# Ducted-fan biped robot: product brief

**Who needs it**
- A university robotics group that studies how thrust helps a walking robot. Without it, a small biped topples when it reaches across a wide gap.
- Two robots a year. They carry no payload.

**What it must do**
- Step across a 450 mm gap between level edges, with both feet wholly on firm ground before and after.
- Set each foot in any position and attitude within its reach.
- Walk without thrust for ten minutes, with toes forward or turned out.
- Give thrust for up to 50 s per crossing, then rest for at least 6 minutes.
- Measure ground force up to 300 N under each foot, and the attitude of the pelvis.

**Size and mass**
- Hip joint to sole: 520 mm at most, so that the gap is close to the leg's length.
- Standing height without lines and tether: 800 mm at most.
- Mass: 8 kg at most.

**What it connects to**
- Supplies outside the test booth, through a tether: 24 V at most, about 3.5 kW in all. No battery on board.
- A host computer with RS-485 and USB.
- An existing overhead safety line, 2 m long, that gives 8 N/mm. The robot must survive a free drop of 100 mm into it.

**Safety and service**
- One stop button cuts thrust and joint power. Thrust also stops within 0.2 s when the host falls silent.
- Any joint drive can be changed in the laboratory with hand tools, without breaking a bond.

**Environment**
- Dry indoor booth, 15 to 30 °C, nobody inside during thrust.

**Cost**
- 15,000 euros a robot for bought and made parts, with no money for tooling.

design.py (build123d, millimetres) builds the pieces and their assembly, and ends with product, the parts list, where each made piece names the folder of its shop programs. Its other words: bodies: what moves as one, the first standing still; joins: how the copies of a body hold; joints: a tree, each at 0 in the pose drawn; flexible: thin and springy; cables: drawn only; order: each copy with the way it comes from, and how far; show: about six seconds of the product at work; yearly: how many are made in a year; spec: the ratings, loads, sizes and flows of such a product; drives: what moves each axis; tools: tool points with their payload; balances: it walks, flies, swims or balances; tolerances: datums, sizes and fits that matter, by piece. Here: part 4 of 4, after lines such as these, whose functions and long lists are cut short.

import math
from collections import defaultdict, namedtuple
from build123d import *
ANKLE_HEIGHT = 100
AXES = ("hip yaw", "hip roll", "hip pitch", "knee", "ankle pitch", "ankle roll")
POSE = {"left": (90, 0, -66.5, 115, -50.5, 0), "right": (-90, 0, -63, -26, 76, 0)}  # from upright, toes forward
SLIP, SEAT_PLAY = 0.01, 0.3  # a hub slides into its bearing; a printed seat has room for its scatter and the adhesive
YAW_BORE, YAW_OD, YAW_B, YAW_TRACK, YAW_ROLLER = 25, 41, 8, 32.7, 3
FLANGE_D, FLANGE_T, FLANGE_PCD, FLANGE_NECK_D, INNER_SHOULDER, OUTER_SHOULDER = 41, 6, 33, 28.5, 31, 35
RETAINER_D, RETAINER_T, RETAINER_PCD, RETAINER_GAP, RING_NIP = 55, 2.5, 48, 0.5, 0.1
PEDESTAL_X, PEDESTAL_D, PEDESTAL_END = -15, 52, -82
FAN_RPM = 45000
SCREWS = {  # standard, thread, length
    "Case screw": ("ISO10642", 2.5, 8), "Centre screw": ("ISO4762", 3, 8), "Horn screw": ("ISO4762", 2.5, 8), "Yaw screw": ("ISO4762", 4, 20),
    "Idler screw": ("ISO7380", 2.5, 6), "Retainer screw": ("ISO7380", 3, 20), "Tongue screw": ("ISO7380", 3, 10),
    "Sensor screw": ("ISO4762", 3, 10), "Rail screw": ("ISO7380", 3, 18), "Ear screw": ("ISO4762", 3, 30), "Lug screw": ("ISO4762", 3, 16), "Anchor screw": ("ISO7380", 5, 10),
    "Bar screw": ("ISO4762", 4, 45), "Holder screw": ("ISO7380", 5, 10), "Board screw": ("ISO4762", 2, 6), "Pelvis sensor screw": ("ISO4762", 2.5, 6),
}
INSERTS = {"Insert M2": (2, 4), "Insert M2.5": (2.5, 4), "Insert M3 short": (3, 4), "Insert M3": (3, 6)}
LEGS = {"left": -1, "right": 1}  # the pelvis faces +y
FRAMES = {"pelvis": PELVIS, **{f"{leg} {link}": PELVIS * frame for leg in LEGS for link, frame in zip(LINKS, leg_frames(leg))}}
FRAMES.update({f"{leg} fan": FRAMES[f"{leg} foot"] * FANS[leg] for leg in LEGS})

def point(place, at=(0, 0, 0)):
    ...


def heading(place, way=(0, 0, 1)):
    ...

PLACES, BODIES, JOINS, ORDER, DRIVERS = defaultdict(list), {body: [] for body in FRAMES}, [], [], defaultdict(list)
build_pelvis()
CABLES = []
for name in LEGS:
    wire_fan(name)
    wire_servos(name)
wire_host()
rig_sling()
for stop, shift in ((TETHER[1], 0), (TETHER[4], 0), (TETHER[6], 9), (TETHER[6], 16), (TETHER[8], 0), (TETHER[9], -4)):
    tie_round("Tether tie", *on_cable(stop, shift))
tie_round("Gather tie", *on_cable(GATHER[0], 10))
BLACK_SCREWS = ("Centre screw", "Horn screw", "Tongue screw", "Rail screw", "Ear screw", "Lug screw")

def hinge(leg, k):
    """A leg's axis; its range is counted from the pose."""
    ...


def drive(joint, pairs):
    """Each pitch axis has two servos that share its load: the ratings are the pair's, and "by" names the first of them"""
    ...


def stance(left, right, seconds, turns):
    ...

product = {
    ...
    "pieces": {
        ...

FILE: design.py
        **{name: {"bought": f"{standard} M{d}x{length}", "finish": "blackened steel" if name in BLACK_SCREWS else "stainless steel"} for name, (standard, d, length) in SCREWS.items()},
        **{name: {"bought": f"INSERT M{d}x{length}"} for name, (d, length) in INSERTS.items()},
    },
    "bodies": BODIES,
    "joins": JOINS,
    "joints": [*(hinge(leg, k) for leg in LEGS for k in range(len(AXES))),
               *({"name": f"{leg} fan", "type": "hinge", "on": f"{leg} foot", "moves": f"{leg} fan", "at": point(FRAMES[f"{leg} fan"]), "axis": heading(FRAMES[f"{leg} fan"])} for leg in LEGS)],
    # A level leg asks 6.2 N m of its hip pair (7 rated) without thrust. On one foot in the crouch the knee pair holds 8 N m, for seconds, against 25.8 at stall.
    # On one foot with toes forward the hip roll's single servo holds up to 9.3 N m: over its 3.5 rated, under its 12.9 at stall. Without thrust the host allows each hip
    #   8 s of that in a minute (3.4 N m rms). Longer walks go with the hips turned out, as the crossing does, where the pitch pair bears it: 5.9 N m rms at 40% of the time.
    "drives": [*(drive(joint, pairs) for joint, pairs in DRIVERS.items() if not joint.endswith("fan")),
               *({"joint": f"{leg} fan", "by": DRIVERS[f"{leg} fan"][0], "rated": 0.27, "peak": 0.34, "speed": 6 * FAN_RPM, "brake": False} for leg in LEGS)],
    "tools": [{"on": f"Sole block-{k + 1}", "at": point(FRAMES[f"{leg} foot"], (PEDESTAL_X, 0, -ANKLE_HEIGHT)), "payload_kg": 0} for k, leg in enumerate(LEGS)],  # it carries nothing
    "balances": True,
    # Supplies, contactors, stop button and host stand outside the booth; everything comes down the tether.
    # Fan rails, 24 V each, from supplies of 125 A fused at 70 A: a red and black 6 mm2 silicone pair, through a 90 A connector at the hip, to each 80 A fan controller,
    #   then three phases through 80 A bullets to its motor (65 A). The host allows 60 s of thrust, in which the pair warms by 20 K, and then five minutes' rest.
    # Servo rail, 14.8 V 100 A, for 96 A with all eighteen servos stalled: to each hub board a 6 mm2 silicone pair, fused 60 A at the supply, on an XT60 (60 A). A leg takes 48 A at stall, 13 A at rated torque.
    #   Four leads leave a hub, each with its own fuse, an XT30 (30 A peak) and a data plug: hip trunk, 16.5 A at stall, fuse 20 A; knee trunk, 11 A, 15 A; ankle trunk, 16.5 A, 20 A; yaw lead, 4 A, 5 A.
    #   A trunk (1.5 mm2) ends in a splice, from which one 0.5 mm2 lead goes to each servo, so an 8.5 A bus plug carries 5.5 A at most.
    #   A servo's second socket passes no motor current: it takes the loop to its twin, the lead to the force sensor's amplifier (ankle roll), or a blank plug (yaw, hip roll).
    #   Each servo has its own driver, current limit and absolute encoder, read over the RS-485 pair in the same lead. There are no brakes.
    # Logic rail, 5 V 0.1 A: regulator on the throttle board, fed by the link leads through 0.5 A fuses. The host's RS-485 lead ends there, on the terminating and bias resistors, and goes on to both hubs.
    #   The link's ground is no second return for the motors: on each hub it has 4.7 ohms and a 0.5 A fuse. One leg at stall drives 0.09 A through it; an open supply minus drives 1.5 A, which blows a fuse.
    #   The host's ground and both throttle grounds each come through 100 ohms.
    #   The board's controller answers each thrust command and sends each fan's throttle pulse down a white lead; a fan controller stops when the pulse fails.
    #   The pulses end when the host falls silent for 0.1 s, and the host ends them when a servo stops answering.
    # USB, 5 V 0.5 A: from the host through the converter in the tether to the inertial sensor.
    # The latching stop button opens the contactors of both fan rails and of the servo rail; the sling then takes the robot on its safety line.
    "cables": CABLES,
    "order": ORDER,
    "show": [
        stance(POSE["left"], (-90, 0, -82, -8, 90, 0), 0.6, 2),
        stance(POSE["left"], (-90, 0, -53, 0, 55, 0), 0.7, 4),
        stance((90, 0, -108, 122, -16, 0), (-90, 0, -53, 0, 55, 0), 0.6, 6),
        stance((90, 0, -108, 26, 80, 0), (-90, 0, -93, -6, 92, 0), 0.8, 8),
        stance((40, 0, -110, 122, -14, 0), (-40, 0, -110, 122, -10, 0), 1, 10),
        stance((0, 16, -72, 118, -46, -14), (0, 16, -72, 118, -46, -14), 0.7, 11),
        stance((0, -16, -72, 120, -48, 18), (0, -16, -72, 120, -48, 18), 0.6, 12),
        stance((50, 0, -84, 120, -38, 0), (-50, 0, -110, 95, 17, 0), 0.5, 13),
        stance(POSE["left"], POSE["right"], 0.9, 15),
    ],
    # The depth of the yaw bearing's seat sets the nip on its split ring: rim and shoulder are turned in one set-up.
    "tolerances": {"Yaw housing": {"general": "ISO 2768-mK", "datums": [[(OUTER_SHOULDER + YAW_OD) / 4, 0, YAW_B], [(YAW_OD + SLIP) / 2, 0, YAW_B / 2]],
                                   "features": [{"at": [RETAINER_PCD / 2, 0, RING_NIP], "place": 0.02}]}},
    "spec": {"grams": 6500, "volts": 24, "watts": 3500},
}
